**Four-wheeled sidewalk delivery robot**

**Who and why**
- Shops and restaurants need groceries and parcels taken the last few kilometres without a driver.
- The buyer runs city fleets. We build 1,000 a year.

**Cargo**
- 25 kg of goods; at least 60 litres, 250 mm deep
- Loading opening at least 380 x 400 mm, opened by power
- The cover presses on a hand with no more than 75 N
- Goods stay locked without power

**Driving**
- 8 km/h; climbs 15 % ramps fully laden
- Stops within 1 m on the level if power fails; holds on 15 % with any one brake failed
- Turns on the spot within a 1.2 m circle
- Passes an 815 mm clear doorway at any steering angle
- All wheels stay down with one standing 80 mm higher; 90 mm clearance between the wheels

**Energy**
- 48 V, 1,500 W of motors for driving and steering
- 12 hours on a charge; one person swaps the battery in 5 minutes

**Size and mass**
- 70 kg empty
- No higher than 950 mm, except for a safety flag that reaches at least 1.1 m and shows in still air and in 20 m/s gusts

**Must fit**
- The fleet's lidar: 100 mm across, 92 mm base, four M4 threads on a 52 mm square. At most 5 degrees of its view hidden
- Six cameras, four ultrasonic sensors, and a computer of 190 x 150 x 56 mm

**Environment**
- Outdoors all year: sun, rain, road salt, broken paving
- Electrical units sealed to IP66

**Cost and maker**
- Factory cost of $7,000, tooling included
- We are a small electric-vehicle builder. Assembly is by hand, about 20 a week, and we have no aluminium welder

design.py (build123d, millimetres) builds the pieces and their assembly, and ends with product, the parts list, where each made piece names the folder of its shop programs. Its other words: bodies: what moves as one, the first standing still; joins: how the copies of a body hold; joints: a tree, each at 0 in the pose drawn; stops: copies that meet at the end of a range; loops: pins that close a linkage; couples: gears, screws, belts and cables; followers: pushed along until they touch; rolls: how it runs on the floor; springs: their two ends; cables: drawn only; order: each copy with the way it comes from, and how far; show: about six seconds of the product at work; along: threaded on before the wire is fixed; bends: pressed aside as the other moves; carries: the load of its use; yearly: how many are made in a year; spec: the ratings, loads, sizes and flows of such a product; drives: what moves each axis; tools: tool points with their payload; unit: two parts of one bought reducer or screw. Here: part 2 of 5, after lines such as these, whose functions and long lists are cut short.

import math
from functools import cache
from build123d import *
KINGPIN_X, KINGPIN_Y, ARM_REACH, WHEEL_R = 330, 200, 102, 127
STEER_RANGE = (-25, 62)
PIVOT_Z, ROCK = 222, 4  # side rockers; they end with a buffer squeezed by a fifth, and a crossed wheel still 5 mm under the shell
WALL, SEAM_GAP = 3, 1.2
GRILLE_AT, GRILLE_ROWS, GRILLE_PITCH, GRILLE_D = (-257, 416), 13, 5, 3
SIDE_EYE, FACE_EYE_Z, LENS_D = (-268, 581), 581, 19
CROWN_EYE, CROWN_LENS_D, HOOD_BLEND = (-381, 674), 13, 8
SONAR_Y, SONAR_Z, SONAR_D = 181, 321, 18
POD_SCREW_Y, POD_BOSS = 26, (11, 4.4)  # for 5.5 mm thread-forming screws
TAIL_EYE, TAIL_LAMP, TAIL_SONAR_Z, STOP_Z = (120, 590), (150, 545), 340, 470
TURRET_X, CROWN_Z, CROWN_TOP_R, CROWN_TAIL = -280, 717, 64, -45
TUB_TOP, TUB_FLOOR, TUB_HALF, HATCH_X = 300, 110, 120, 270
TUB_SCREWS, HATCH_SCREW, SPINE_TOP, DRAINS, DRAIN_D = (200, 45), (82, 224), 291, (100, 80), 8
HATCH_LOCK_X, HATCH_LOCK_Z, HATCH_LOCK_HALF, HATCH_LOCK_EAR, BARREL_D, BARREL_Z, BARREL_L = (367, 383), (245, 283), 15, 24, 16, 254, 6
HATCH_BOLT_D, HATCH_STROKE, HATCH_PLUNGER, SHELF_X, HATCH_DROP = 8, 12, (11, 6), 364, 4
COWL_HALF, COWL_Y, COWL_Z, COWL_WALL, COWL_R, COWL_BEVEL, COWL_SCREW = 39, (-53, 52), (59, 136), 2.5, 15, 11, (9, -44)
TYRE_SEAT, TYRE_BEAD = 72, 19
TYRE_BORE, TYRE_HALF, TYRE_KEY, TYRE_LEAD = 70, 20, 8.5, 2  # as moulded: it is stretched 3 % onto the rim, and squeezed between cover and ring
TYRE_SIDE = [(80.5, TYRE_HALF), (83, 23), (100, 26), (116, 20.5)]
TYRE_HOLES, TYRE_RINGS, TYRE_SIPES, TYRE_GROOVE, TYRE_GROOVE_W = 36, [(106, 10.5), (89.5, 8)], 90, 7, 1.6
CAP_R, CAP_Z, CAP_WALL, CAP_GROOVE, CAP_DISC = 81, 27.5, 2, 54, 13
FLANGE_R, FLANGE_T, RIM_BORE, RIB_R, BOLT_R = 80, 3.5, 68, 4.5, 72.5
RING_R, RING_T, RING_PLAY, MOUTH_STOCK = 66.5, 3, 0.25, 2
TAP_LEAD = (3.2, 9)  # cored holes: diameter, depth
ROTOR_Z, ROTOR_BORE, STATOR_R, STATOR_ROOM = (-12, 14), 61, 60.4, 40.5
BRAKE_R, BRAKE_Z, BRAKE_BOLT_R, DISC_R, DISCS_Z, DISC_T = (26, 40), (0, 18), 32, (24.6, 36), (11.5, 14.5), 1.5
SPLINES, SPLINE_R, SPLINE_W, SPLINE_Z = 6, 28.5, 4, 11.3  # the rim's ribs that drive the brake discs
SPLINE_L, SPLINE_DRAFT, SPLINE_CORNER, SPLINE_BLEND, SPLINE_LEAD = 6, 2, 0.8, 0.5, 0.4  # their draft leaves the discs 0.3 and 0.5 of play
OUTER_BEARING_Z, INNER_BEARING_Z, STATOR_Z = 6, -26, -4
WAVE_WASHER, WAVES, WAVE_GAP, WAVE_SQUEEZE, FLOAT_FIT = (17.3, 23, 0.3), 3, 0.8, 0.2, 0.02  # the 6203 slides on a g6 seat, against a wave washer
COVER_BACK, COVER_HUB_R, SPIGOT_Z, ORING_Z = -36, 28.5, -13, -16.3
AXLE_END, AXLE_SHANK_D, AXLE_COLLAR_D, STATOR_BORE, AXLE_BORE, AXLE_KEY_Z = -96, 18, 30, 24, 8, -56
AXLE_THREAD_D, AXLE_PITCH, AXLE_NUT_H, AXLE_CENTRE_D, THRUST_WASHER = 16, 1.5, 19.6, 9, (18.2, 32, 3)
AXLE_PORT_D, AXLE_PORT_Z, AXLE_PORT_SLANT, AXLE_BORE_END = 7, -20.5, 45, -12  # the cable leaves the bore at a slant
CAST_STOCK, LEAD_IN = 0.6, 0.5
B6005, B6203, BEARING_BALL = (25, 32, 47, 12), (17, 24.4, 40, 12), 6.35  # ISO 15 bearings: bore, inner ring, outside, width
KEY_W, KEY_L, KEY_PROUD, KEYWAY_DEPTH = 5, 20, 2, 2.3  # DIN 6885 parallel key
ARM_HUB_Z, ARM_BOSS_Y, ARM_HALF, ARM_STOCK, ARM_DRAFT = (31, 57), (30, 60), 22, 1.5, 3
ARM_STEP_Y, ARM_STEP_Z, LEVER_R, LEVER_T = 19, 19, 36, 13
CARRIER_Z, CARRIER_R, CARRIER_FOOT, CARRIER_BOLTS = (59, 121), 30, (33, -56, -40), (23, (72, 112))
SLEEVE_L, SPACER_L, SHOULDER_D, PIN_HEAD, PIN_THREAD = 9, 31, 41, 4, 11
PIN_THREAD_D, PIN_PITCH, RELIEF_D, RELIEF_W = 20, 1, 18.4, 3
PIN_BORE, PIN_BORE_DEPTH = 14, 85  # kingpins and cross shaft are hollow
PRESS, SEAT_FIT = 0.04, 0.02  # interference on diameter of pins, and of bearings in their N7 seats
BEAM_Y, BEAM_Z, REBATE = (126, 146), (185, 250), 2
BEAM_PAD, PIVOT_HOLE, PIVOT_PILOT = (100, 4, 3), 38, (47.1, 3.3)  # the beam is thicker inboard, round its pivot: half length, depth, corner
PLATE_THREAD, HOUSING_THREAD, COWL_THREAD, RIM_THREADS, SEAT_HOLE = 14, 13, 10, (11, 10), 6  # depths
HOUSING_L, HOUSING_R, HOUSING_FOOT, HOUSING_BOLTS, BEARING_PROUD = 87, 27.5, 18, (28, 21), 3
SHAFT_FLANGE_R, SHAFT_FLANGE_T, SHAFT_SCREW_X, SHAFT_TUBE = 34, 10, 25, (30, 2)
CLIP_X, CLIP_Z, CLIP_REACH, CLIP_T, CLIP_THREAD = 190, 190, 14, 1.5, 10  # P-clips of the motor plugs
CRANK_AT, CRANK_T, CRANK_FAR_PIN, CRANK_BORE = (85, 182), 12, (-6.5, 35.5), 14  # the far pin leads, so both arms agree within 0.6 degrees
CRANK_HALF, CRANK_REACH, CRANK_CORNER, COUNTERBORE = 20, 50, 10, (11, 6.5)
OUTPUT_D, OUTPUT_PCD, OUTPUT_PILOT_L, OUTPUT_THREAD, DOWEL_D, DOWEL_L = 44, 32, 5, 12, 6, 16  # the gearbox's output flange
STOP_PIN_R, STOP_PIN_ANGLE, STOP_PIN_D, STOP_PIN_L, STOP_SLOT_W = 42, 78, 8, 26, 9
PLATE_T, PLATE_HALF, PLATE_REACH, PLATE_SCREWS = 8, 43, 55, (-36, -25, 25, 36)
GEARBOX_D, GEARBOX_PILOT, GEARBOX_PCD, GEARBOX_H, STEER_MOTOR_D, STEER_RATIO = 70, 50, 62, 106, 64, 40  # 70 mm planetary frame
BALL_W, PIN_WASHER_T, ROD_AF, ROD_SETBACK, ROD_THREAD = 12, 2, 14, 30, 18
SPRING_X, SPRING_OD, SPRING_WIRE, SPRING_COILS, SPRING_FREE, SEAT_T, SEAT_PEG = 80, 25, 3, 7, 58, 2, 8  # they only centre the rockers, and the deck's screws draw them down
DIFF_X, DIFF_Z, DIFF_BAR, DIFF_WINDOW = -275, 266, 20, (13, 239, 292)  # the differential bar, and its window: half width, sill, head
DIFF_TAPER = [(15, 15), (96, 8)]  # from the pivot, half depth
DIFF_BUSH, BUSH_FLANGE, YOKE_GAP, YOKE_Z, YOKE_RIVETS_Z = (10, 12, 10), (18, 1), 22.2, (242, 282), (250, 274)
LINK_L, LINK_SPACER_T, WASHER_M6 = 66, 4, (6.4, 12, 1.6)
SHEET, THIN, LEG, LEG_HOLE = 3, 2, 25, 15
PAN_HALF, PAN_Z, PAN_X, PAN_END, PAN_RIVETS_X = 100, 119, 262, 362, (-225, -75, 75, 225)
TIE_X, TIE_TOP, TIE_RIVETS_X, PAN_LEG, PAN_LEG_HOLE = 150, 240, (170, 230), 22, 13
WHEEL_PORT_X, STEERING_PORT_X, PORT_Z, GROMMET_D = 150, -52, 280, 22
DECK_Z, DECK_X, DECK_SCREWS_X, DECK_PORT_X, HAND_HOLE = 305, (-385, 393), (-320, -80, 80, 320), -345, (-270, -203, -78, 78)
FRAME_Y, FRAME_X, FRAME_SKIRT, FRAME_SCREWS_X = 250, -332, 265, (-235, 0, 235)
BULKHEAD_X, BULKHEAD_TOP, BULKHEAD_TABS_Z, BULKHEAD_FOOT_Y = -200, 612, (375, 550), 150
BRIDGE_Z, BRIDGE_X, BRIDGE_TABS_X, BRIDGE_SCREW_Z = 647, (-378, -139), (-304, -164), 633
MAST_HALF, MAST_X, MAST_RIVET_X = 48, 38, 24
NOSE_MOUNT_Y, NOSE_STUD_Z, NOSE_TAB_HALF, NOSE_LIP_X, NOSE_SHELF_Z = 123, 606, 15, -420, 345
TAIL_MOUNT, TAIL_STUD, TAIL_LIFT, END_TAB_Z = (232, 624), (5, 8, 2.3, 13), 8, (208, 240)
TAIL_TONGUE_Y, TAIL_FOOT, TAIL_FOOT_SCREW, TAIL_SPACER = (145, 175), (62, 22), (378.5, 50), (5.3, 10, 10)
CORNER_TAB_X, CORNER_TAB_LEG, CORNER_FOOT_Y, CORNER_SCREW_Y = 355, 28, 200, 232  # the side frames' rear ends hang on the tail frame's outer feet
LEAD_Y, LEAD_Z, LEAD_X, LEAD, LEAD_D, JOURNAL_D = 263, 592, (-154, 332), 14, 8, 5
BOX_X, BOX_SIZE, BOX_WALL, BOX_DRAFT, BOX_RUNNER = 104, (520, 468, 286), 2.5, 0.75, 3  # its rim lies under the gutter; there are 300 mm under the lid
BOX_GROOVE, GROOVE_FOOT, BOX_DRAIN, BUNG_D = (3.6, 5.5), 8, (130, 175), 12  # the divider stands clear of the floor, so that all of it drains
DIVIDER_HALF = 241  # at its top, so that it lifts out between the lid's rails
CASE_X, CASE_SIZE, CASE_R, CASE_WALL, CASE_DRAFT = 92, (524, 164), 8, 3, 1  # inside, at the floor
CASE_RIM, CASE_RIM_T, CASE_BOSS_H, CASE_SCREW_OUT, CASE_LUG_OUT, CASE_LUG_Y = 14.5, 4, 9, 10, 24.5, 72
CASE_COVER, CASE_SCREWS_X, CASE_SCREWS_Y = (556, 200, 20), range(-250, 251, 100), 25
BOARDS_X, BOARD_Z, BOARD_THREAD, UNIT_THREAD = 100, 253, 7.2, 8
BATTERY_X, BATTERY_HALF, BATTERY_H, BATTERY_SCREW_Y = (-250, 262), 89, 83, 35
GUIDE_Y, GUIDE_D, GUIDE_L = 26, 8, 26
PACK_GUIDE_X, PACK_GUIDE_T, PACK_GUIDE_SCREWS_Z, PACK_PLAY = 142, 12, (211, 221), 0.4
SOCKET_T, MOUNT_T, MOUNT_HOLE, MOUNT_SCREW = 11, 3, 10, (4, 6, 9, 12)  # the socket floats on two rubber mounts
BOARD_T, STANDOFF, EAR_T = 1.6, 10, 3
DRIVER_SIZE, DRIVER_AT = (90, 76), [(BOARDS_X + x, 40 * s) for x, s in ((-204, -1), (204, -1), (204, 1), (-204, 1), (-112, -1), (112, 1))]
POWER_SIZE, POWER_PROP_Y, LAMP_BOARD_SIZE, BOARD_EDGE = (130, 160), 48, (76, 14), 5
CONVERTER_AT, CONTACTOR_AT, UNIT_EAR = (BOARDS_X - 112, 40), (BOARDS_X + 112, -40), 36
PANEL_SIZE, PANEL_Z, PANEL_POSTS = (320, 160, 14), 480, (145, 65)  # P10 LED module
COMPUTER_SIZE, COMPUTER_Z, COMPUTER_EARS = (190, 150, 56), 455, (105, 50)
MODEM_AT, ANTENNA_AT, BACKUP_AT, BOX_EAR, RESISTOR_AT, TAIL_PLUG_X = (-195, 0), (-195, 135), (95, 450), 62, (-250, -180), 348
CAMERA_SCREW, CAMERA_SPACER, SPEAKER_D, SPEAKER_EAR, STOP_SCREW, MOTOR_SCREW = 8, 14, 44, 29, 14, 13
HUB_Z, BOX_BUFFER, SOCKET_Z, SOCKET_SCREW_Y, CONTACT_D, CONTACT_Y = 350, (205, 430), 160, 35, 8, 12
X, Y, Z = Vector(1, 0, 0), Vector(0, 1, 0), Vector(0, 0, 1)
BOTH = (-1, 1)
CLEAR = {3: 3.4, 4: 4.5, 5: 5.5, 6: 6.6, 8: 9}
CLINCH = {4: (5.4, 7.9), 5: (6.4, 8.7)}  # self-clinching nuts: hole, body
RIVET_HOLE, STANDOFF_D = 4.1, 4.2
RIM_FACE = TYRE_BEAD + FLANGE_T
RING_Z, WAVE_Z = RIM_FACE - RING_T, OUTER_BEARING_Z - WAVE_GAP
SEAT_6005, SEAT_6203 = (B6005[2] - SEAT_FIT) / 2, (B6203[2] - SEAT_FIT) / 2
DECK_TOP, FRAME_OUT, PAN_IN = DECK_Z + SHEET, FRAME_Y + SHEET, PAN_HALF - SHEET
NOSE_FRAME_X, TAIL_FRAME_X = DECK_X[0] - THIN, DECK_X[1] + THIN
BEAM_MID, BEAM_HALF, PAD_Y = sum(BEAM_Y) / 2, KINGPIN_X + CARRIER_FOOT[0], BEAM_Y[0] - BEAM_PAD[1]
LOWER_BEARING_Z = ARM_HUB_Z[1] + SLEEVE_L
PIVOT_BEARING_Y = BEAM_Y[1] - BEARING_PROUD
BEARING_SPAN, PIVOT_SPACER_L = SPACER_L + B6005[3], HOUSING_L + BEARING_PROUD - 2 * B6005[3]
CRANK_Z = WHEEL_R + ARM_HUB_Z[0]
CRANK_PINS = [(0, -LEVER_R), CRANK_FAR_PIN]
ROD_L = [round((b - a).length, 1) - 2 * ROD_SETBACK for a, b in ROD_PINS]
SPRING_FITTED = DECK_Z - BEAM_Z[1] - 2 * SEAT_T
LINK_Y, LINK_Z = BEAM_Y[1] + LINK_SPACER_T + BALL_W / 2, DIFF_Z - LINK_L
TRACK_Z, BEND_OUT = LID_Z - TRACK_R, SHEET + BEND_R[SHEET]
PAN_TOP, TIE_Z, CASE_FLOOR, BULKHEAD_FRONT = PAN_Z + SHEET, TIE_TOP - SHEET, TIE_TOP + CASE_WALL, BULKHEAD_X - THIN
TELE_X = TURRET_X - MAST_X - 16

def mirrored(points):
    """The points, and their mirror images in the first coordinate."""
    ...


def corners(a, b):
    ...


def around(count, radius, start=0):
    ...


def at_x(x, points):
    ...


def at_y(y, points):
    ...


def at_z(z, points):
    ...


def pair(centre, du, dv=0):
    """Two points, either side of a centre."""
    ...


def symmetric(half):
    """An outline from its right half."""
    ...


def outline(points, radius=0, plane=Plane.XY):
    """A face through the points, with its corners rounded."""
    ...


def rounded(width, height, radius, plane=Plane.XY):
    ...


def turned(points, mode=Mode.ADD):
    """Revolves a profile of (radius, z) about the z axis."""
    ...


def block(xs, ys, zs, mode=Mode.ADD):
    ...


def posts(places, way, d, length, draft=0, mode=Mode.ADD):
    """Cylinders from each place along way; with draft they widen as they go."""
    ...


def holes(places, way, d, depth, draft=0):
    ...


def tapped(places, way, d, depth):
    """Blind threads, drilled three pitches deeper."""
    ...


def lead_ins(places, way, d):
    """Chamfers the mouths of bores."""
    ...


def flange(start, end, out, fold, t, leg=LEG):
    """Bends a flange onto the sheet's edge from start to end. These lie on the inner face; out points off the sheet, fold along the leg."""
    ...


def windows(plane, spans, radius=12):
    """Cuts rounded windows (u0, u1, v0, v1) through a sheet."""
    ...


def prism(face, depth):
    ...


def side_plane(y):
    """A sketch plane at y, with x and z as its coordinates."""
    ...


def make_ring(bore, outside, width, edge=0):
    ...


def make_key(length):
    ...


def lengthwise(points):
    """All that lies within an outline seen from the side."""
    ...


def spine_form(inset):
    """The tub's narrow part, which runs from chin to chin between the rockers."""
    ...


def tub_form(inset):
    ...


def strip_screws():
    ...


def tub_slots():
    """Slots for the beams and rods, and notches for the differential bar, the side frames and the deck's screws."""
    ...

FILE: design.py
@cache
def tub_moulding():
    dimples = [(x, y, PAN_Z) for x, y in corners(*TUB_SCREWS)]
    with BuildPart() as part:
        add(tub_form(0))
        add(tub_form(WALL), mode=Mode.SUBTRACT)
        block((-500, HATCH_X), (-300, 300), (0, TUB_TOP), Mode.INTERSECT)
        add(tub_slots(), mode=Mode.SUBTRACT)
        posts(dimples, -Z, 18, PAN_Z - TUB_FLOOR - 1, 3)
        holes([(x, y, z - WALL) for x, y, z in dimples], -Z, 13, 10, 3)
        holes(dimples, -Z, CLEAR[5], WALL)
        holes(at_z(TUB_FLOOR, corners(*DRAINS)), Z, DRAIN_D, WALL)
    return part.part


def make_tub():
    with BuildPart() as part:
        add(tub_moulding())
        with Locations(*strip_screws()):
            Cylinder(CLEAR[4] / 2, 4 * WALL, mode=Mode.SUBTRACT)
    return part.part


def hatch_seats():
    return [(PAN_END, y, z) for y, z in mirrored([HATCH_SCREW])]


def above_shelf(drop):
    """All that lies over the hatch's shelf, lowered by drop. The shelf falls one degree to the rear."""
    top = SPINE_TOP - drop
    return lengthwise([(SHELF_X, top), (500, top - (500 - SHELF_X) * math.tan(math.radians(1))), (500, 400), (SHELF_X, 400)])


@cache
def hatch_moulding():
    with BuildPart() as wells:
        posts(hatch_seats(), X, 16, 30, 1.5)
        add(spine_form(WALL / 2), mode=Mode.INTERSECT)
    with BuildPart() as part:
        block((HATCH_X + 1, 500), (-200, 200), (0, SPINE_TOP))
        add(spine_form(0), mode=Mode.INTERSECT)
        add([spine_form(WALL) - above_shelf(WALL), above_shelf(0)], mode=Mode.SUBTRACT)
        add(wells.part)
        holes([(x + WALL, y, z) for x, y, z in hatch_seats()], X, 11, 40, 1.5)
        holes(hatch_seats(), X, CLEAR[4], WALL)
        holes([(HATCH_LOCK_X[1], 0, BARREL_Z)], X, BARREL_D + 1, 20)
    return part.part


HATCH_BOLT_X, HATCH_PLUNGER_TOP = sum(HATCH_LOCK_X) / 2, HATCH_LOCK_Z[1] - 3
HATCH_LOCK_SCREWS = pair((0, DIFF_Z), HATCH_LOCK_EAR)


def make_hatch():
    """The tub's rear end, which comes off to swap the battery. The lock's bolt stands through its shelf, and the shelf covers the tail's two screws."""
    with BuildPart() as part:
        add(hatch_moulding())
        holes([(HATCH_BOLT_X, 0, SPINE_TOP)], -Z, HATCH_BOLT_D + 1, 2 * WALL)
    return part.part


def make_hatch_lock():
    """Half a turn of its key shoots the bolt and blocks it."""
    (back, face), (plunger_d, plunger_l), top = HATCH_LOCK_X, HATCH_PLUNGER, [(HATCH_BOLT_X, 0, HATCH_PLUNGER_TOP)]
    with BuildPart() as part:
        block(HATCH_LOCK_X, (-HATCH_LOCK_HALF, HATCH_LOCK_HALF), HATCH_LOCK_Z)
        extrude(Plane.YZ.offset(back) * Pos(0, DIFF_Z) * rounded(2 * HATCH_LOCK_EAR + 14, 14, 3), EAR_T)
        posts([(face, 0, BARREL_Z)], X, BARREL_D, BARREL_L)
        block((face, face + BARREL_L), (-1, 1), (BARREL_Z - 4, BARREL_Z + 4), Mode.SUBTRACT)  # keyhole
        holes(at_x(back, HATCH_LOCK_SCREWS), X, CLEAR[4], EAR_T)
        holes(top, Z, HATCH_BOLT_D + 0.1, HATCH_STROKE)
        holes(top, -Z, plunger_d + 0.1, plunger_l + HATCH_STROKE)
    return part.part


def make_hatch_bolt():
    (plunger_d, plunger_l), r, tip = HATCH_PLUNGER, HATCH_BOLT_D / 2, HATCH_LOCK_Z[1] + HATCH_STROKE - HATCH_PLUNGER_TOP
    with BuildPart() as part:
        turned([(0, -plunger_l), (plunger_d / 2, -plunger_l), (plunger_d / 2, 0), (r, 0), (r, tip - 2), (r - 1, tip), (0, tip)])
    return part.part


def cowl_form(inset):
    with BuildPart() as part:
        back, front, half = COWL_Y[0] - 30, COWL_Y[1] - inset, COWL_HALF - inset
        extrude(Pos(0, (back + front) / 2, COWL_Z[0] - 1) * rounded(2 * half, front - back, COWL_R - inset), COWL_Z[1] - COWL_Z[0] + 1 - inset, taper=1)
        chamfer(part.faces().sort_by(Axis.Z)[-1].edges(), COWL_BEVEL - 0.6 * inset)
    return part.part


def cowl_seats(lift=0):
    return [(x, y, CARRIER_Z[1] + lift) for x, y in mirrored([COWL_SCREW])]


@cache
def make_cowl():
    with BuildPart() as part:
        add(cowl_form(0))
        add(cowl_form(COWL_WALL), mode=Mode.SUBTRACT)
        block((-50, 50), (COWL_Y[0], 60), (COWL_Z[0], 200), Mode.INTERSECT)
        posts(cowl_seats(), Z, 13, COWL_Z[1] - CARRIER_Z[1] - 1, 1.5)
        holes(cowl_seats(COWL_WALL), Z, 9, 20, 1.5)
        holes(cowl_seats(), Z, CLEAR[4], COWL_WALL)
    return part.part


# ======== Cargo box

def box_form(inset):
    """From the underside of the floor. With inset = BOX_WALL it is the cargo space."""
    grow = BOX_WALL - inset
    with BuildPart() as part:
        extrude(Pos(0, 0, inset) * rounded(BOX_SIZE[0] + 2 * grow, BOX_SIZE[1] + 2 * grow, 14 + grow), BOX_SIZE[2] + BOX_WALL, taper=-BOX_DRAFT)
        fillet(part.faces().sort_by(Axis.Z)[0].edges(), 4 + grow)
        grooves = rounded(BOX_GROOVE[0] + 2 * grow, BOX_SIZE[1] + 2 * (BOX_GROOVE[1] + grow), 0.8 + grow)  # for the divider
        extrude(Pos(0, 0, inset + GROOVE_FOOT) * grooves, BOX_SIZE[2] + BOX_WALL - GROOVE_FOOT, taper=-BOX_DRAFT)
    return part.part


BOX_TOP = BOX_SIZE[2] + BOX_WALL
BOX_RUNNERS_Y = (-200, -50, 0, 50, 200)


def make_box():
    """It is rinsed in place through its drain, and slides out rearward once hatch and tail are off."""
    length = BOX_SIZE[0]
    with BuildPart() as part:
        add(box_form(0))
        add(box_form(BOX_WALL), mode=Mode.SUBTRACT)
        for y in BOX_RUNNERS_Y:
            extrude(Pos(0, y, 0) * rounded(length - 14, 2.4, 1), -BOX_RUNNER)
        extrude(Pos(length / 2 + 10, 0, BOX_TOP) * rounded(11, 200, 3), -BOX_WALL)  # grip
        holes([BOX_DRAIN], Z, BUNG_D, BOX_WALL)
    return part.part


def make_bung():
    r, top = BUNG_D / 2, BOX_WALL + 2
    with BuildPart() as part:
        turned([(0, -2), (r - 0.5, -2), (r + 1, 0), (r + 0.6, 0), (r + 0.6, BOX_WALL), (r + 4, BOX_WALL), (r + 3, top), (0, top)])
    return part.part


def make_divider():
    half, height = BOX_SIZE[1] / 2 + BOX_GROOVE[1] - 1, BOX_SIZE[2] - GROOVE_FOOT - 6
    with BuildPart() as part:
        extrude(outline(symmetric([(half, 0), (DIVIDER_HALF, height)]), 3), SHEET)
        windows(Plane.XY, [(-45, 45, height - 50, height - 24)])
    return part.part


# ======== Motor wheel

COVER_SCREWS, BRAKE_SCREWS = around(6, BOLT_R, 30), around(3, BRAKE_BOLT_R)
CAP_SCREWS, RING_SCREWS = COVER_SCREWS[::2], COVER_SCREWS[1::2]  # in the other ends of the same six ribs


@cache
def make_tyre():
    """Airless tyre with two rings of holes. Six grooves key it to the rim."""
    with BuildPart() as part:
        with BuildSketch(Plane.XZ):
            with BuildLine():
                for s in BOTH:
                    bead, edge, belly, shoulder = [(r, s * z) for r, z in TYRE_SIDE]
                    Polyline((TYRE_BORE, 0), (TYRE_BORE, s * (TYRE_HALF - TYRE_LEAD)), (TYRE_BORE + TYRE_LEAD, s * TYRE_HALF), bead, edge)
                    ThreePointArc(edge, belly, shoulder)
                ThreePointArc(shoulder, (WHEEL_R, 0), (shoulder[0], -shoulder[1]))
            make_face()
            with Locations(*[(WHEEL_R, s * TYRE_GROOVE) for s in BOTH]):
                Rectangle(5.5, TYRE_GROOVE_W, mode=Mode.SUBTRACT)
        revolve(axis=Axis.Z)
        for k, (radius, d) in enumerate(TYRE_RINGS):
            holes(at_z(-30, around(TYRE_HOLES, radius, (k + 0.5) * 180 / TYRE_HOLES)), Z, d, 60)
        holes(at_z(-30, COVER_SCREWS), Z, TYRE_KEY, 60)
        sipe = prism(outline([(124.6, TYRE_GROOVE), (130, TYRE_GROOVE), (130, 22), (114.6, 22), (120.5, 14.5)], plane=side_plane(0.9)), 1.8)
        add([Rot(0, 0, (k + 0.25) * 360 / TYRE_SIPES) * Rot(flip, 0, 0) * sipe for k in range(TYRE_SIPES) for flip in (0, 180)], mode=Mode.SUBTRACT)
    return part.part


RIM_MOUTH = [(RIM_BORE + 0.5, -TYRE_BEAD), (RIM_BORE, 0.9 - TYRE_BEAD), (RIM_BORE, ROTOR_Z[1]), (RIM_BORE - 2, ROTOR_Z[1])]
RIM_SEAT = [(SEAT_6203 + 0.5, OUTER_BEARING_Z), (SEAT_6203, OUTER_BEARING_Z + 0.9), (SEAT_6203, OUTER_BEARING_Z + B6203[3]), (16.5, OUTER_BEARING_Z + B6203[3])]


def brake_rib():
    """Stands on the bearing's hub, in a slot of both brake discs. They slide along it, and its flanks carry their torque."""
    web = TYRE_BEAD + FLANGE_T / 2
    with BuildPart() as part:
        extrude(Pos(SPLINE_R - SPLINE_L / 2, 0, web) * rounded(SPLINE_L, SPLINE_W, SPLINE_CORNER), SPLINE_Z - web, taper=SPLINE_DRAFT)
        chamfer(part.faces().sort_by(Axis.Z)[0].edges(), SPLINE_LEAD)
    return part.part


@cache
def rim_core():
    """The room inside the casting."""
    mouth, seat, stock = -TYRE_BEAD - MOUTH_STOCK, B6203[2] / 2, CAST_STOCK
    with BuildPart() as part:
        turned([(0, TYRE_BEAD), (16.5, TYRE_BEAD), (17, TYRE_BEAD - 1 - stock), (seat - stock - 0.5, TYRE_BEAD - 1 - stock), (seat - stock, OUTER_BEARING_Z - stock), (seat + 3.5, OUTER_BEARING_Z - stock), (seat + 4, TYRE_BEAD - 1), (seat + 5, TYRE_BEAD),
                (RIM_BORE - 6, TYRE_BEAD), (RIM_BORE - 1.4, ROTOR_Z[1] + 0.5), (RIM_BORE - stock + 0.2, mouth), (0, mouth)])
        rib = brake_rib()
        with PolarLocations(0, SPLINES):
            add(rib, mode=Mode.SUBTRACT)
        fillet(part.edges(Select.NEW), SPLINE_BLEND)
    return part.part


@cache
def rim_casting():
    mouth = -TYRE_BEAD - MOUTH_STOCK
    with BuildPart() as part:
        turned([(0, mouth), (TYRE_SEAT + 0.4, mouth), (TYRE_SEAT - 0.3, RING_Z - 1), (TYRE_SEAT - 1.3, RING_Z), (RING_R, RING_Z), (RING_R - 0.3, RIM_FACE), (0, RIM_FACE)])
        posts(at_z(RING_Z, COVER_SCREWS), -Z, 2 * RIB_R, RING_Z - mouth, 1)
        add(rim_core(), mode=Mode.SUBTRACT)
        holes(at_z(mouth, COVER_SCREWS), Z, *TAP_LEAD, -1.5)
        holes(at_z(RING_Z, COVER_SCREWS), -Z, *TAP_LEAD, -1.5)
    return part.part


@cache
def make_rim():
    with BuildPart() as part:
        add(rim_casting())
        turned([(90, -30), (90, -TYRE_BEAD), *RIM_MOUTH, (30, ROTOR_Z[1]), (30, OUTER_BEARING_Z), *RIM_SEAT, (0, RIM_SEAT[-1][1]), (0, -30)], Mode.SUBTRACT)
        tapped(at_z(-TYRE_BEAD, COVER_SCREWS), Z, 4, RIM_THREADS[0])
        tapped(at_z(RING_Z, COVER_SCREWS), -Z, 4, RIM_THREADS[1])
    return part.part


@cache
def make_tyre_ring():
    """The rim's outer flange. With it off, the tyre is changed on the robot, and the motor stays shut."""
    with BuildPart() as part:
        add(make_ring(2 * (RING_R + RING_PLAY), 2 * FLANGE_R, RING_T))
        holes(COVER_SCREWS, Z, CLEAR[4], RING_T)
    return part.part


COVER_INNER = INNER_BEARING_Z + B6005[3]
HUB_SEAL = (B6005[0], 40, 5)
COVER_SPIGOT = [(RIM_BORE - 0.7, SPIGOT_Z), (RIM_BORE - 0.02, SPIGOT_Z - 1.2), (RIM_BORE - 0.02, -TYRE_BEAD), (FLANGE_R, -TYRE_BEAD), (FLANGE_R, -RIM_FACE)]
COVER_BORE = [(SEAT_6005 + 0.5, COVER_INNER), (SEAT_6005, COVER_INNER - 0.9), (SEAT_6005, INNER_BEARING_Z), (HUB_SEAL[1] / 2, INNER_BEARING_Z), (HUB_SEAL[1] / 2, INNER_BEARING_Z - 6), (14, INNER_BEARING_Z - 6), (14, COVER_BACK)]
ORING_CORD, ORING_GROOVE = 1.5, (2, 1.15)


@cache
def cover_casting():
    stock, face = CAST_STOCK, -RIM_FACE
    with BuildPart() as part:
        turned([(13, COVER_BACK), (COVER_HUB_R - 5, COVER_BACK), (COVER_HUB_R - 0.5, COVER_BACK + 5), (COVER_HUB_R, face - 1), (COVER_HUB_R + 1, face),
                (49, face), (50, face - 2.5), (53, face - 2.5), (54, face), (FLANGE_R + stock - 0.2, face), (FLANGE_R + stock, stock - TYRE_BEAD), (RIM_BORE + stock + 0.3, stock - TYRE_BEAD), (RIM_BORE + stock, SPIGOT_Z + stock),
                (RIM_BORE - 4, SPIGOT_Z + stock), (RIM_BORE - 4.4, 1 - TYRE_BEAD), (RIM_BORE - 5.4, -TYRE_BEAD), (COVER_HUB_R + 1, -TYRE_BEAD), (COVER_HUB_R, 1 - TYRE_BEAD), (COVER_HUB_R - 0.3, COVER_INNER + stock),
                (B6005[2] / 2 - stock, COVER_INNER + stock), (B6005[2] / 2 - stock - 0.5, INNER_BEARING_Z + stock), (HUB_SEAL[1] / 2 - stock, INNER_BEARING_Z + stock), (HUB_SEAL[1] / 2 - stock - 0.4, INNER_BEARING_Z - 6 + stock), (13.3, INNER_BEARING_Z - 6 + stock)])
    return part.part


@cache
def make_motor_cover():
    groove_w, groove_deep = ORING_GROOVE
    with BuildPart() as part:
        add(cover_casting())
        turned([(90, 0), (90, -RIM_FACE), *COVER_SPIGOT[::-1], (40, SPIGOT_Z), (40, COVER_INNER), *COVER_BORE, (0, COVER_BACK), (0, 0)], Mode.SUBTRACT)
        add(Pos(0, 0, ORING_Z - groove_w / 2) * make_ring(2 * (RIM_BORE - groove_deep), 2 * RIM_BORE, groove_w), mode=Mode.SUBTRACT)
        holes(at_z(-TYRE_BEAD, COVER_SCREWS), -Z, CLEAR[4], FLANGE_T)
    return part.part


@cache
def make_oring():
    with BuildPart() as part:
        Torus(RIM_BORE - ORING_GROOVE[1] + ORING_CORD / 2 - 0.1, ORING_CORD / 2)
    return part.part


def cap_section(inset):
    """The hub cap's face from the axis outward: centre disc, ring groove and bevelled edge."""
    top, g = CAP_Z - inset, CAP_GROOVE
    disc = [(0, top), (CAP_DISC - 0.6, top), (CAP_DISC, top - 0.5), (CAP_DISC + 0.6, top)] if not inset else [(0, top)]
    return disc + [(g - 2.5 - inset, top), (g - 1.5 - inset * 0.8, top - 2.8), (g + 1.5 + inset * 0.8, top - 2.8), (g + 2.5 + inset, top), (CAP_R - 3.5 - inset / 2, top), (CAP_R - 0.5 - inset, top - 3 + inset / 2), (CAP_R - inset, RIM_FACE)]


@cache
def make_hub_cap():
    seats = at_z(RIM_FACE, CAP_SCREWS)
    with BuildPart() as part:
        turned(cap_section(0) + cap_section(CAP_WALL)[::-1])
        posts(seats, Z, 11, CAP_Z - RIM_FACE - 1.5, 2)
        holes([(x, y, z + CAP_WALL) for x, y, z in seats], Z, 8.4, 5, 2)
        holes(seats, Z, CLEAR[4], CAP_WALL)
    return part.part


AXLE_SHOULDER = ARM_BOSS_Y[1] - ARM_REACH + THRUST_WASHER[2]
AXLE_THREAD = ARM_BOSS_Y[0] - ARM_REACH + 1
AXLE_FIT_D, AXLE_FLOAT_D = AXLE_SHANK_D - 0.04, B6203[0] - FLOAT_FIT
AXLE_INBOARD = [(AXLE_THREAD_D / 2 - 1, AXLE_END), (AXLE_THREAD_D / 2, AXLE_END + 1), (AXLE_THREAD_D / 2, AXLE_THREAD + 3), (AXLE_FIT_D / 2, AXLE_THREAD + 4), (AXLE_FIT_D / 2, AXLE_SHOULDER), (B6005[0] / 2 - 0.7, AXLE_SHOULDER), (B6005[0] / 2, AXLE_SHOULDER + 1.5), (B6005[0] / 2, COVER_INNER), (AXLE_COLLAR_D / 2, COVER_INNER)]
AXLE_OUTBOARD = [(AXLE_FLOAT_D / 2 - 0.5, TYRE_BEAD - 1.5), (AXLE_FLOAT_D / 2, TYRE_BEAD - 2.5), (AXLE_FLOAT_D / 2, WAVE_Z), (STATOR_BORE / 2 - 0.5, WAVE_Z), ((STATOR_BORE + PRESS) / 2, WAVE_Z - 0.7), ((STATOR_BORE + PRESS) / 2, STATOR_Z), (AXLE_COLLAR_D / 2, STATOR_Z)]
AXLE_PORT_WAY = Z.rotate(Axis.X, AXLE_PORT_SLANT)
AXLE_PORT_L = (STATOR_Z - AXLE_PORT_Z) / AXLE_PORT_WAY.Z
KEYSEAT_R = AXLE_SHANK_D / 2 + KEY_PROUD - KEY_W


@cache
def make_axle():
    """Hollow for the motor cable, with an M16 x 1.5 end and a knurled stator seat. Its key is one size under DIN 6885, to leave a wall over the bore."""
    with BuildPart() as part:
        turned([(0, AXLE_END), *AXLE_INBOARD, *AXLE_OUTBOARD[::-1], (0, AXLE_OUTBOARD[0][1])])
        holes([(0, 0, AXLE_END)], Z, AXLE_BORE, AXLE_BORE_END - AXLE_END)
        holes([(0, 0, AXLE_END)], Z, AXLE_CENTRE_D, 2, -30)
        holes([(0, 0, AXLE_PORT_Z)], AXLE_PORT_WAY, AXLE_PORT_D, AXLE_PORT_L)
        add(axle_key_place() * make_key(KEY_L), mode=Mode.SUBTRACT)
    return part.part


def axle_key_place():
    return Plane((0, -KEYSEAT_R, AXLE_KEY_Z), x_dir=Z, z_dir=-Y).location

@cache
def make_stator():
    """Wound 27-slot stator on its web."""
    low, high, room, web = ROTOR_Z[0] + 1, ROTOR_Z[1] - 1, STATOR_ROOM, BRAKE_Z[0]
    with BuildPart() as part:
        turned([(STATOR_BORE / 2, STATOR_Z + LEAD_IN), (STATOR_BORE / 2 + LEAD_IN, STATOR_Z), (room, STATOR_Z), (room, low), (43, low - 4), (54, low - 4), (56, low), (STATOR_R, low), (STATOR_R, high), (56, high), (54, high + 4), (43, high + 4), (room, high),
                (room, web), (16, web), (15, OUTER_BEARING_Z - 1), (STATOR_BORE / 2, OUTER_BEARING_Z - 1)])
        with PolarLocations(STATOR_R, 27):
            Box(6, 2.5, 40, mode=Mode.SUBTRACT)
        holes(at_z(STATOR_Z, BRAKE_SCREWS + [(0, -BRAKE_BOLT_R)]), Z, CLEAR[3], web - STATOR_Z)  # the brake's screws and its lead
    return part.part


@cache
def make_brake():
    """Coil, armature, middle plate and end plate. Springs clamp both discs whenever the coil has no current."""
    (bore, outside), (foot, top), clear = BRAKE_R, BRAKE_Z, SPLINE_R + 1
    with BuildPart() as part:
        turned([(bore, foot), (outside, foot), (outside, top), (clear, top), (clear, SPLINE_Z - WAVE_GAP), (bore, SPLINE_Z - WAVE_GAP)])
        holes([(0, 0, z - 0.05) for z in DISCS_Z], Z, 2 * DISC_R[1] + 1, DISC_T + 0.1)
        holes(at_z(foot, BRAKE_SCREWS), Z, 3, 7)
    return part.part


@cache
def make_brake_disc():
    with BuildPart() as part:
        with BuildSketch():
            Circle(DISC_R[1])
            Circle(DISC_R[0], mode=Mode.SUBTRACT)
            with PolarLocations(SPLINE_R - 2.8, SPLINES):
                Rectangle(6, SPLINE_W, mode=Mode.SUBTRACT)
        extrude(amount=DISC_T)
    return part.part


@cache
def make_rotor():
    """Steel ring with 30 magnets."""
    with BuildPart() as part:
        add(Pos(0, 0, ROTOR_Z[0]) * make_ring(2 * ROTOR_BORE, 2 * RIM_BORE - 0.1, ROTOR_Z[1] - ROTOR_Z[0]))
        with PolarLocations(ROTOR_BORE, 30):
            Box(6, 1.2, 40, mode=Mode.SUBTRACT)
    return part.part


@cache
def make_read_head():
    with BuildPart() as part:
        block((-10, 10), (19, 33), (0, -6.5))
    return part.part


# ======== Arm and kingpin

@cache
def arm_forging():
    (bottom, top), (inner, outer), stock = ARM_HUB_Z, ARM_BOSS_Y, ARM_STOCK
    low, high, left, right = bottom - stock, top + stock, inner - stock, outer + stock
    body = outline([(-25, low), (left, low), (left, -26), (right, -26), (right, 27), (30, high), (-25, high)], 8.5, Plane.YZ)
    lever = outline([(-LEVER_R - 12, low + 0.3), (0, low + 0.3), (0, bottom + LEVER_T + 6), (-LEVER_R - 12, bottom + LEVER_T + 0.5)], 4, Plane.YZ)
    with BuildPart() as part:
        for face, half, edge in ((body, ARM_HALF, 7), (lever, 12, 2.5)):
            with BuildPart():
                lump = extrude(face, half, taper=ARM_DRAFT)
                fillet(lump.faces().sort_by(Axis.X)[-1].edges(), edge)
        mirror(about=Plane.YZ)
    return part.part


@cache
def make_arm():
    (bottom, top), (inner, outer) = ARM_HUB_Z, ARM_BOSS_Y
    with BuildPart() as part:
        add(arm_forging())
        block((-40, 40), (-60, outer), (-40, top), Mode.INTERSECT)
        block((-40, 40), (-60, ARM_STEP_Y), (0, bottom), Mode.SUBTRACT)
        block((-40, 40), (0, inner), (-40, ARM_STEP_Z), Mode.SUBTRACT)
        holes([(0, 0, bottom)], Z, B6005[0], 40)
        holes([(0, inner, 0)], Y, AXLE_SHANK_D, 40)
        lead_ins([(0, 0, bottom)], Z, B6005[0])
        lead_ins([(0, outer, 0)], -Y, AXLE_SHANK_D)
        block((-KEY_W / 2, KEY_W / 2), (inner, outer), (0, AXLE_SHANK_D / 2 + KEYWAY_DEPTH), Mode.SUBTRACT)
        holes([(0, -LEVER_R, bottom)], Z, 8, 30)  # M8
    return part.part


def threaded_end(shoulder):
    """An M20 x 1 end that begins just inside a bearing's face."""
    seat, r, tip = B6005[0] / 2, PIN_THREAD_D / 2, shoulder + PIN_THREAD
    return [(seat, shoulder - 2), (seat - 0.6, shoulder - 1), (r, shoulder - 1), (r, tip - 1), (r - 1, tip)]


def thread_relief(shoulder):
    return Pos(0, 0, shoulder - 1) * make_ring(RELIEF_D, PIN_THREAD_D, RELIEF_W)


KINGPIN_PROFILE = [(B6005[1] / 2, ARM_HUB_Z[0] - PIN_HEAD), (B6005[1] / 2, ARM_HUB_Z[0]), ((B6005[0] + PRESS) / 2, ARM_HUB_Z[0]), ((B6005[0] + PRESS) / 2, ARM_HUB_Z[1] - 1), (B6005[0] / 2, ARM_HUB_Z[1]), *threaded_end(CARRIER_Z[1])]


@cache
def make_kingpin():
    with BuildPart() as part:
        turned([(0, KINGPIN_PROFILE[0][1]), *KINGPIN_PROFILE, (0, KINGPIN_PROFILE[-1][1])])
        add(thread_relief(CARRIER_Z[1]), mode=Mode.SUBTRACT)
        holes([(0, 0, KINGPIN_PROFILE[0][1])], Z, PIN_BORE, PIN_BORE_DEPTH)
    return part.part


SLEEVE_BORE, SPACER_BORE, SPACER_D, SPACER_END_D, SPACER_COLLAR = B6005[0] + 0.1, B6005[0] + 0.3, SHOULDER_D - 1, 31.5, 13
SLEEVE_PROFILE = [(B6005[1] / 2, 0), (B6005[1] / 2, SLEEVE_L - 1.2), (B6005[1] / 2 - 0.6, SLEEVE_L)]


@cache
def make_sleeve():
    """The lip seal runs on it."""
    with BuildPart() as part:
        turned([(SLEEVE_BORE / 2, 0), *SLEEVE_PROFILE, (SLEEVE_BORE / 2, SLEEVE_L)])
    return part.part


SPACER_MOUTH = [(SPACER_BORE / 2 + 0.8, 0), (SPACER_BORE / 2, 1.5)]


def spacer_end(length):
    collar = (length - SPACER_COLLAR) / 2
    return [(SPACER_END_D / 2, 0), (SPACER_END_D / 2, collar - 4), (SPACER_D / 2, collar)]


def spacer(length):
    """Its collar centres it between the bearings, so that the shaft finds its mouth."""
    half = SPACER_MOUTH[::-1] + spacer_end(length)
    with BuildPart() as part:
        turned(half + [(r, length - z) for r, z in half[::-1]])
    return part.part


@cache
def make_spacer():
    return spacer(SPACER_L)


@cache
def make_pivot_spacer():
    return spacer(PIVOT_SPACER_L)


def bearing_seats(bottom, top, first):
    """Two 6005 seats, the second flush with the top, each with its lead-in."""
    r, low, high = SEAT_6005, first + B6005[3], top - B6005[3]
    turned([(0, bottom), (r + LEAD_IN, bottom), (r, bottom + LEAD_IN), (r, low), (SHOULDER_D / 2, low), (SHOULDER_D / 2, high), (r, high), (r, top - LEAD_IN), (r + LEAD_IN, top), (0, top)], Mode.SUBTRACT)


def carrier_section():
    half, back, front = CARRIER_FOOT
    with BuildSketch() as sketch:
        Circle(CARRIER_R)
        add(outline([(-half, back), (half, back), (half, front), (15, front), (15, 0), (-15, 0), (-15, front), (-half, front)]))
        fillet([v for v in sketch.vertices() if back < v.Y < -10], 3)
        Circle(SHOULDER_D / 2, mode=Mode.SUBTRACT)
    return sketch.face()


def carrier_bolts(y):
    return [(s * CARRIER_BOLTS[0], y, z) for s in BOTH for z in CARRIER_BOLTS[1]]


@cache
def make_carrier():
    with BuildPart() as part:
        extrude(Pos(0, 0, CARRIER_Z[0]) * carrier_section(), CARRIER_Z[1] - CARRIER_Z[0], dir=Z)
        bearing_seats(*CARRIER_Z, LOWER_BEARING_Z)
        holes(carrier_bolts(CARRIER_FOOT[1]), Y, 8, CARRIER_FOOT[2] - CARRIER_FOOT[1] + 1)  # M8
        tapped(cowl_seats(), -Z, 4, COWL_THREAD)
    return part.part


# ======== Rocker

def beam_bolts(y):
    return [(end * KINGPIN_X + x, y, WHEEL_R + z) for end in (1, -1) for x, _, z in carrier_bolts(0)]


def housing_bolts(y):
    return [(x, y, PIVOT_Z + z) for x, z in corners(*HOUSING_BOLTS)]


CLIP_SCREWS = [(end * CLIP_X, BEAM_Y[1], CLIP_Z) for end in (1, -1)]
LINK_HOLES = at_y(BEAM_Y[1], mirrored([(DIFF_X, LINK_Z)]))  # one for either side of the robot


def plate_bolts(z):
    return [(CRANK_AT[0] + x, BEAM_MID, z) for x in PLATE_SCREWS]


@cache
def make_beam():
    """A solid bar, for the wheels stand outboard of it and twist it. It keeps its full thickness round the pivot."""
    pad, _, corner = BEAM_PAD
    with BuildPart() as part:
        extrude(Plane.YZ * Pos((PAD_Y + BEAM_Y[1]) / 2, sum(BEAM_Z) / 2) * rounded(BEAM_Y[1] - PAD_Y, BEAM_Z[1] - BEAM_Z[0], 1), BEAM_HALF, both=True)
        for s in BOTH:  # milled thinner toward the wheels
            far = s * (BEAM_HALF + 9)
            extrude(outline([(s * pad, PAD_Y - 9), (s * pad, BEAM_Y[0]), (far, BEAM_Y[0]), (far, PAD_Y - 9)], corner), 2 * BEAM_Z[1], mode=Mode.SUBTRACT)
        for s in BOTH:  # rebates that locate the carriers
            block((s * (KINGPIN_X - CARRIER_FOOT[0]), s * BEAM_HALF), (BEAM_Y[1] - REBATE, BEAM_Y[1]), BEAM_Z, Mode.SUBTRACT)
        holes([(0, BEAM_Y[1], PIVOT_Z)], -Y, PIVOT_HOLE, 30)
        holes([(0, BEAM_Y[1], PIVOT_Z)], -Y, *PIVOT_PILOT)
        holes(beam_bolts(BEAM_Y[0]), Y, CLEAR[8], 30)
        holes(housing_bolts(PAD_Y), Y, CLEAR[6], 30)
        tapped(plate_bolts(BEAM_Z[0]), Z, 6, PLATE_THREAD)
        tapped(CLIP_SCREWS, -Y, 4, CLIP_THREAD)
        holes(LINK_HOLES, -Y, 8, 30)  # M8
        holes([(s * SPRING_X, BEAM_MID, BEAM_Z[1]) for s in BOTH], -Z, SEAT_PEG, SEAT_HOLE)
    return part.part


def housing_section():
    with BuildSketch() as sketch:
        Circle(CARRIER_R)
        with Locations(*corners(*HOUSING_BOLTS)):
            Circle(8.5)
        fillet([v for v in sketch.vertices() if abs(v.Y) > 1 and abs(Vector(v).length - CARRIER_R) < 0.01], 3)
        Circle(SHOULDER_D / 2, mode=Mode.SUBTRACT)
    return sketch.face()


HOUSING_BARREL = [(HOUSING_R - 1, HOUSING_L), (HOUSING_R, HOUSING_L - 1), (HOUSING_R, HOUSING_FOOT + 2), (HOUSING_R + 2, HOUSING_FOOT)]


@cache
def make_pivot_housing():
    """It reaches out toward the wheels' plane, which spares the outer bearing."""
    with BuildPart() as part:
        extrude(housing_section(), HOUSING_L, dir=Z)
        turned([*HOUSING_BARREL, (50, HOUSING_FOOT), (50, HOUSING_L)], Mode.SUBTRACT)
        bearing_seats(0, HOUSING_L, -BEARING_PROUD)
        tapped(corners(*HOUSING_BOLTS), Z, 6, HOUSING_THREAD)
    return part.part


SHAFT_SHOULDER = BEAM_Y[1] + HOUSING_L
SHAFT_END = threaded_end(SHAFT_SHOULDER)


def make_cross_shaft():
    with BuildPart() as part:
        turned([(PIN_BORE / 2, 0), (B6005[0] / 2, 0), *SHAFT_END, (PIN_BORE / 2, SHAFT_END[-1][1])])
        add(thread_relief(SHAFT_SHOULDER), mode=Mode.SUBTRACT)
        mirror(about=Plane.XY)
    return part.part


SHAFT_FLANGE_L, SHAFT_FLANGE_BORE, SHAFT_FLANGE_PILOT = PIVOT_BEARING_Y - PAN_HALF, B6005[0] + 0.03, 32
SHAFT_FLANGE_PROFILE = [(SHAFT_FLANGE_PILOT / 2 - 0.5, -SHEET), (SHAFT_FLANGE_PILOT / 2, 0.5 - SHEET), (SHAFT_FLANGE_PILOT / 2, 0), (SHAFT_FLANGE_R, 0), (SHAFT_FLANGE_R, SHAFT_FLANGE_T), (19, SHAFT_FLANGE_T), (18, SHAFT_FLANGE_T + 1), (18, SHAFT_FLANGE_L - 3), (15.5, SHAFT_FLANGE_L)]


@cache
def make_shaft_flange():
    with BuildPart() as part:
        turned([(SHAFT_FLANGE_BORE / 2, -SHEET), *SHAFT_FLANGE_PROFILE, (SHAFT_FLANGE_BORE / 2, SHAFT_FLANGE_L)])
        holes([(s * SHAFT_SCREW_X, 0, 0) for s in BOTH], Z, 6, SHAFT_FLANGE_T)  # M6
    return part.part


def make_shaft_tube():
    """Takes the pull of the pivot nuts between the two flanges."""
    d, wall = SHAFT_TUBE
    return make_ring(d - 2 * wall, d, 2 * PAN_IN)


def make_spring():
    return make_ring(SPRING_OD - 2 * SPRING_WIRE, SPRING_OD, SPRING_FITTED)


@cache
def make_spring_seat():
    """Its pointed peg finds its hole and is an easy fit: the spring's preload holds it in."""
    guide, peg, tip = SPRING_OD / 2 - SPRING_WIRE - 0.4, SEAT_PEG / 2 - 0.15, 0.5 - SEAT_HOLE
    with BuildPart() as part:
        turned([(0, tip), (peg - 2, tip), (peg, 0.2 - SHEET), (peg, 0), (SPRING_OD / 2 + 0.5, 0), (SPRING_OD / 2 + 0.5, SEAT_T), (guide, SEAT_T), (guide - 0.6, SEAT_T + 7), (guide - 2.4, SEAT_T + 7), (guide - 2.4, SEAT_T),
                (peg - 1.8, SEAT_T), (peg - 2.2, tip + 2.2), (0, tip + 2.2)])
    return part.part


@cache
def make_buffer(d, height):
    """Rubber buffer with an M5 insert."""
    with BuildPart() as part:
        posts([(0, 0, 0)], Z, d, height)
        fillet(part.edges().group_by(Axis.Z)[-1], 3)
        holes([(0, 0, 0)], Z, 5, 10)
    return part.part


# ======== Differential: a bar across the pan, linked to both beams. One rocker rises as the other falls, so the body stays at their mean pitch

def make_differential_bar():
    """Deep at its pivot, and slim where it passes the pan's sides."""
    top = symmetric([*DIFF_TAPER, (BEAM_Y[1], DIFF_TAPER[1][1])][::-1])
    with BuildPart() as part:
        extrude(outline(top + [(y, -z) for y, z in top[::-1]], plane=Plane.YZ), DIFF_BAR / 2, both=True)
        holes([(-DIFF_BAR / 2, 0, 0)], X, DIFF_BUSH[1], DIFF_BAR)
        for s in BOTH:
            lead_ins([(s * DIFF_BAR / 2, 0, 0)], -s * X, DIFF_BUSH[1])
            tapped([(0, s * BEAM_Y[1], 0)], -s * Y, 8, ROD_THREAD)
    return part.part


@cache
def make_bush():
    """From under its flange."""
    (bore, outside, length), (flange_d, flange_t) = DIFF_BUSH, BUSH_FLANGE
    r, seat, tip = bore / 2 + 0.03, (outside + PRESS) / 2, flange_t - length
    with BuildPart() as part:
        turned([(r, tip), (seat - 0.3, tip), (seat, tip + 0.5), (seat, 0), (flange_d / 2, 0), (flange_d / 2, flange_t), (r, flange_t)])
    return part.part


YOKE_RIVETS = [(SHEET + LEG_HOLE, z) for z in YOKE_RIVETS_Z]


@cache
def make_yoke():
    """Two carry the differential bar, and a third the hatch's lock."""
    half = PAN_IN - BEND_OUT
    with BuildPart() as part:
        block((0, SHEET), (-half, half), YOKE_Z)
        for s in BOTH:
            flange(*[(SHEET, s * half, z) for z in YOKE_Z], s * Y, X, SHEET)
        holes(at_y(-PAN_HALF, YOKE_RIVETS), Y, RIVET_HOLE, 2 * PAN_HALF)
        holes([(0, 0, DIFF_Z)], X, 6.2, SHEET)
        holes(at_x(0, HATCH_LOCK_SCREWS), X, CLINCH[4][0], SHEET)
    return part.part


LINK_EYE_L, LINK_EYE_THREAD = LINK_L - ROD_SETBACK, 16


@cache
def make_link_eye():
    """ISO 12240-4 rod end with an M8 thread inside its shank, which lies along +x."""
    with BuildPart() as part:
        Cylinder(12, 9)
        posts([(11, 0, 0)], X, 12.5, LINK_EYE_L - 11)
        with BuildSketch(Plane.YZ.offset(LINK_EYE_L)):
            RegularPolygon(7, 6, major_radius=False)
        extrude(amount=-6)
        Sphere(8.05, mode=Mode.SUBTRACT)
        holes([(LINK_EYE_L, 0, 0)], -X, 8, LINK_EYE_THREAD)
    return part.part


# ======== Steering, from the gearbox's mounting face

GEARBOX_BOLTS = around(4, GEARBOX_PCD / 2, 45)
CRANK_DROP = CRANK_Z - BEAM_Z[0]
OUTPUT_FACE, OUTPUT_SCREWS, DOWEL_AT = CRANK_DROP + CRANK_T, around(4, OUTPUT_PCD / 2, 45), (0, OUTPUT_PCD / 2)
STOP_PIN_AT = around(1, STOP_PIN_R, STOP_PIN_ANGLE)[0]


@cache
def make_drive_plate():
    """The crank's pin runs in the curved slot, whose ends are the steering stops."""
    back, reach, knee = BEAM_Y[0] - CRANK_AT[1], PLATE_REACH, PLATE_REACH * math.tan(math.pi / 8)
    play = math.degrees((STOP_SLOT_W - STOP_PIN_D) / 2 / STOP_PIN_R)
    with BuildPart() as part:
        extrude(outline([(-PLATE_HALF, back), (PLATE_HALF, back), (PLATE_HALF, -knee), (reach, 0), (reach, knee), (knee, reach), (-knee, reach), (-PLATE_HALF, knee)], 6), -PLATE_T)
        holes([(0, 0, 0)], -Z, GEARBOX_PILOT + 0.3, PLATE_T)
        holes(GEARBOX_BOLTS, -Z, CLEAR[5], PLATE_T)
        holes([(x, BEAM_MID - CRANK_AT[1], 0) for x in PLATE_SCREWS], -Z, CLEAR[6], PLATE_T)
        with BuildSketch():
            with BuildLine(mode=Mode.PRIVATE):
                sweep_of_pin = CenterArc((0, 0), STOP_PIN_R, STOP_PIN_ANGLE - STEER_RANGE[1] + play, STEER_RANGE[1] - STEER_RANGE[0] - 2 * play)
            SlotArc(sweep_of_pin, STOP_SLOT_W)
        extrude(amount=-PLATE_T, mode=Mode.SUBTRACT)
    return part.part


@cache
def make_gear_motor():
    """Case of the planetary gearbox and the flat motor on it."""
    r, motor, bore = GEARBOX_D / 2, STEER_MOTOR_D / 2, OUTPUT_D / 2 + 0.05
    with BuildPart() as part:
        turned([(0, -3), (GEARBOX_PILOT / 2, -3), (GEARBOX_PILOT / 2, 0), (r, 0), (r, 61), (motor - 2, 62), (motor - 2, 64), (motor, 64), (motor, GEARBOX_H - 2), (motor - 2, GEARBOX_H), (0, GEARBOX_H)])
        turned([(0, -3), (bore, -3), (bore, 16), (27, 16), (27, 30), (6.05, 30), (6.05, 70), (19, 70), (19, 94), (0, 94)], Mode.SUBTRACT)
        holes(GEARBOX_BOLTS, Z, 5, 11)
    return part.part


@cache
def make_gear_output():
    """Its flange runs in the gearbox's crossed roller bearing, which takes the pull of both rods."""
    pilot, r, tip = CRANK_BORE / 2 - 0.01, OUTPUT_D / 2, OUTPUT_FACE - OUTPUT_PILOT_L
    with BuildPart() as part:
        turned([(0, tip), (pilot - LEAD_IN, tip), (pilot, tip + LEAD_IN), (pilot, OUTPUT_FACE), (r, OUTPUT_FACE), (r, 16.1), (26.5, 16.1), (26.5, 29), (0, 29)])
        holes(at_z(OUTPUT_FACE, OUTPUT_SCREWS), Z, 6, OUTPUT_THREAD)
        holes([(*DOWEL_AT, OUTPUT_FACE)], Z, DOWEL_D + 0.03, DOWEL_L / 2 + 1)
    return part.part


@cache
def make_gear_rotor():
    with BuildPart() as part:
        turned([(0, 29.5), (6, 29.5), (6, 70.1), (18.5, 70.1), (18.5, 93.9), (0, 93.9)])
    return part.part


@cache
def make_crank():
    """Its screws are sunk, for the rods pass under them."""
    with BuildPart() as part:
        extrude(rounded(2 * CRANK_HALF, 2 * CRANK_REACH, CRANK_CORNER), CRANK_T)
        for places, d in (([(0, 0)], CRANK_BORE), ([DOWEL_AT], DOWEL_D), ([STOP_PIN_AT], STOP_PIN_D), (OUTPUT_SCREWS, CLEAR[6])):
            holes(places, Z, d, CRANK_T)
        holes(OUTPUT_SCREWS, Z, *COUNTERBORE)
        holes(CRANK_PINS, Z, 8, CRANK_T)  # M8
    return part.part


def rod(length):
    """Both threads are right-handed: half a turn of an end sets the wheel by one degree."""
    with BuildPart() as part:
        with BuildSketch(Plane.YZ):
            RegularPolygon(ROD_AF / 2, 6, major_radius=False)
        extrude(amount=length)
        tapped([(0, 0, 0)], X, 8, ROD_THREAD)
        tapped([(length, 0, 0)], -X, 8, ROD_THREAD)
    return part.part


@cache
def make_short_rod():
    return rod(ROD_L[0])


@cache
def make_long_rod():
    return rod(ROD_L[1])


ROD_END_L = 42


@cache
def make_rod_end():
    """ISO 12240-4 rod end, M8, with its shank along +x."""
    with BuildPart() as part:
        Cylinder(12, 9)
        posts([(9, 0, 0)], X, 8, ROD_END_L - 9)
        Sphere(8.05, mode=Mode.SUBTRACT)
    return part.part


@cache
def make_rod_ball():
    with BuildPart() as part:
        Sphere(7.95)
        Cylinder(8, BALL_W, mode=Mode.INTERSECT)
        Cylinder(4, BALL_W, mode=Mode.SUBTRACT)
    return part.part


# ======== Pan and frames, of folded sheet. Each list of points lies on the face that its fasteners bear on

def board_holes(size):
    return corners(size[0] / 2 - BOARD_EDGE, size[1] / 2 - BOARD_EDGE)


LAMP_HOLE_X = LAMP_BOARD_SIZE[0] / 2 - BOARD_EDGE
FLOOR_RIVETS = [(x, PAN_TOP + LEG_HOLE) for x in PAN_RIVETS_X]
TIE_RIVETS = [(x, TIE_Z - LEG_HOLE) for x in TIE_RIVETS_X]
PAN_PORTS = [(x, PORT_Z) for x in (WHEEL_PORT_X, -WHEEL_PORT_X, STEERING_PORT_X)]
FLANGE_SCREWS = pair((0, PIVOT_Z), SHAFT_SCREW_X)
DECK_SCREWS = [(x, s * (PAN_HALF + PAN_LEG_HOLE)) for s in BOTH for x in DECK_SCREWS_X]
DIFF_RIVETS = [(DIFF_X + s * (YOKE_GAP / 2 + x), z) for s in BOTH for x, z in YOKE_RIVETS]
LOCK_RIVETS = [(HATCH_LOCK_X[0] - x, z) for x, z in YOKE_RIVETS]
PACK_GUIDE_SCREWS, RESISTOR_SCREWS = mirrored([(PACK_GUIDE_X, z) for z in PACK_GUIDE_SCREWS_Z]), pair(RESISTOR_AT, 0, UNIT_EAR)
SOCKET_BACK = BATTERY_X[0] - SOCKET_T
SOCKET_X, SOCKET_SCREWS = SOCKET_BACK - MOUNT_T - SHEET, pair((0, SOCKET_Z), SOCKET_SCREW_Y)
CONTACTS, BATTERY_SCREWS = pair((0, SOCKET_Z), CONTACT_Y), pair((0, TIE_Z - LEG_HOLE), BATTERY_SCREW_Y)
GUIDES = pair((0, SOCKET_Z), GUIDE_Y)
POWER_POSTS = board_holes(POWER_SIZE) + pair((0, 0), POWER_SIZE[0] / 2 - BOARD_EDGE) + pair((0, 0), 0, POWER_PROP_Y)
BOARD_POSTS = [(x + u, y + v) for x, y in DRIVER_AT for u, v in board_holes(DRIVER_SIZE)] + [(BOARDS_X + u, v) for u, v in POWER_POSTS]
UNIT_POSTS = pair(CONVERTER_AT, UNIT_EAR) + pair(CONTACTOR_AT, UNIT_EAR)
CASE_SCREWS = [(CASE_X + x, y) for x, y in [(x, s * (CASE_SIZE[1] / 2 + CASE_SCREW_OUT)) for x in CASE_SCREWS_X for s in BOTH] + corners(CASE_SIZE[0] / 2 + CASE_SCREW_OUT, CASE_SCREWS_Y)]
CASE_LUGS = [(CASE_X + x, y) for x, y in corners(CASE_SIZE[0] / 2 + CASE_LUG_OUT, CASE_LUG_Y)]
SKIRT_SCREWS = [(x, DECK_Z - LEG_HOLE) for x in FRAME_SCREWS_X]
BULKHEAD_MOUNTS = [(BULKHEAD_FRONT - LEG_HOLE, z) for z in BULKHEAD_TABS_Z]
FOOT_RIVETS = pair((BULKHEAD_X + LEG_HOLE, 0), 0, BULKHEAD_FOOT_Y)
BULKHEAD_EARS, BRIDGE_EARS = pair(BACKUP_AT, 0, BOX_EAR), pair(MODEM_AT, 0, BOX_EAR) + pair(ANTENNA_AT, UNIT_EAR)
MOTOR_SCREWS = pair((0, LEAD_Z), MOTOR_SCREW)
BRIDGE_SCREWS = [(x, BRIDGE_SCREW_Z) for x in BRIDGE_TABS_X]
BRIDGE_PORTS, FACE_PORT, PANEL_PORT_Y = pair((TELE_X - 12, 0), 0, 40), (0, FACE_EYE_Z + 30), 125  # cable holes
NOSE_PORTS = [FACE_PORT, *mirrored([(PANEL_PORT_Y, PANEL_Z), (SONAR_Y, SONAR_Z)])]
MAST_RIVETS = [(TURRET_X + x, y) for x, y in corners(MAST_RIVET_X, MAST_HALF + LEG_HOLE)]
TELE_SCREWS = pair((0, CROWN_EYE[1]), CAMERA_SCREW)
NOSE_STUDS, NOSE_FEET = mirrored([(NOSE_MOUNT_Y, NOSE_STUD_Z)]), pair((NOSE_FRAME_X - LEG_HOLE, 0), 0, NOSE_MOUNT_Y)
TAIL_STUDS, TAIL_FEET = mirrored([TAIL_MOUNT]), pair((TAIL_FOOT_SCREW[0], 0), 0, TAIL_FOOT_SCREW[1])
CORNER_SCREWS = pair((TAIL_FOOT_SCREW[0], 0), 0, CORNER_SCREW_Y)
POD_SCREWS = mirrored(pair((SONAR_Y, SONAR_Z), POD_SCREW_Y))
PANEL_SCREWS = [(y, PANEL_Z + z) for y, z in corners(*PANEL_POSTS)]
COMPUTER_SCREWS = [(y, COMPUTER_Z + z) for y, z in corners(*COMPUTER_EARS)]
FACE_EYE_SCREWS, SIDE_EYE_SCREWS, TAIL_EYE_SCREWS = pair((0, FACE_EYE_Z), CAMERA_SCREW), pair(SIDE_EYE, CAMERA_SCREW), mirrored(pair(TAIL_EYE, CAMERA_SCREW))
SPEAKER_SCREWS, STOP_SCREWS, HUB_SCREWS = pair(GRILLE_AT, 0, SPEAKER_EAR), pair((0, STOP_Z), STOP_SCREW), pair((0, HUB_Z), BOX_EAR)
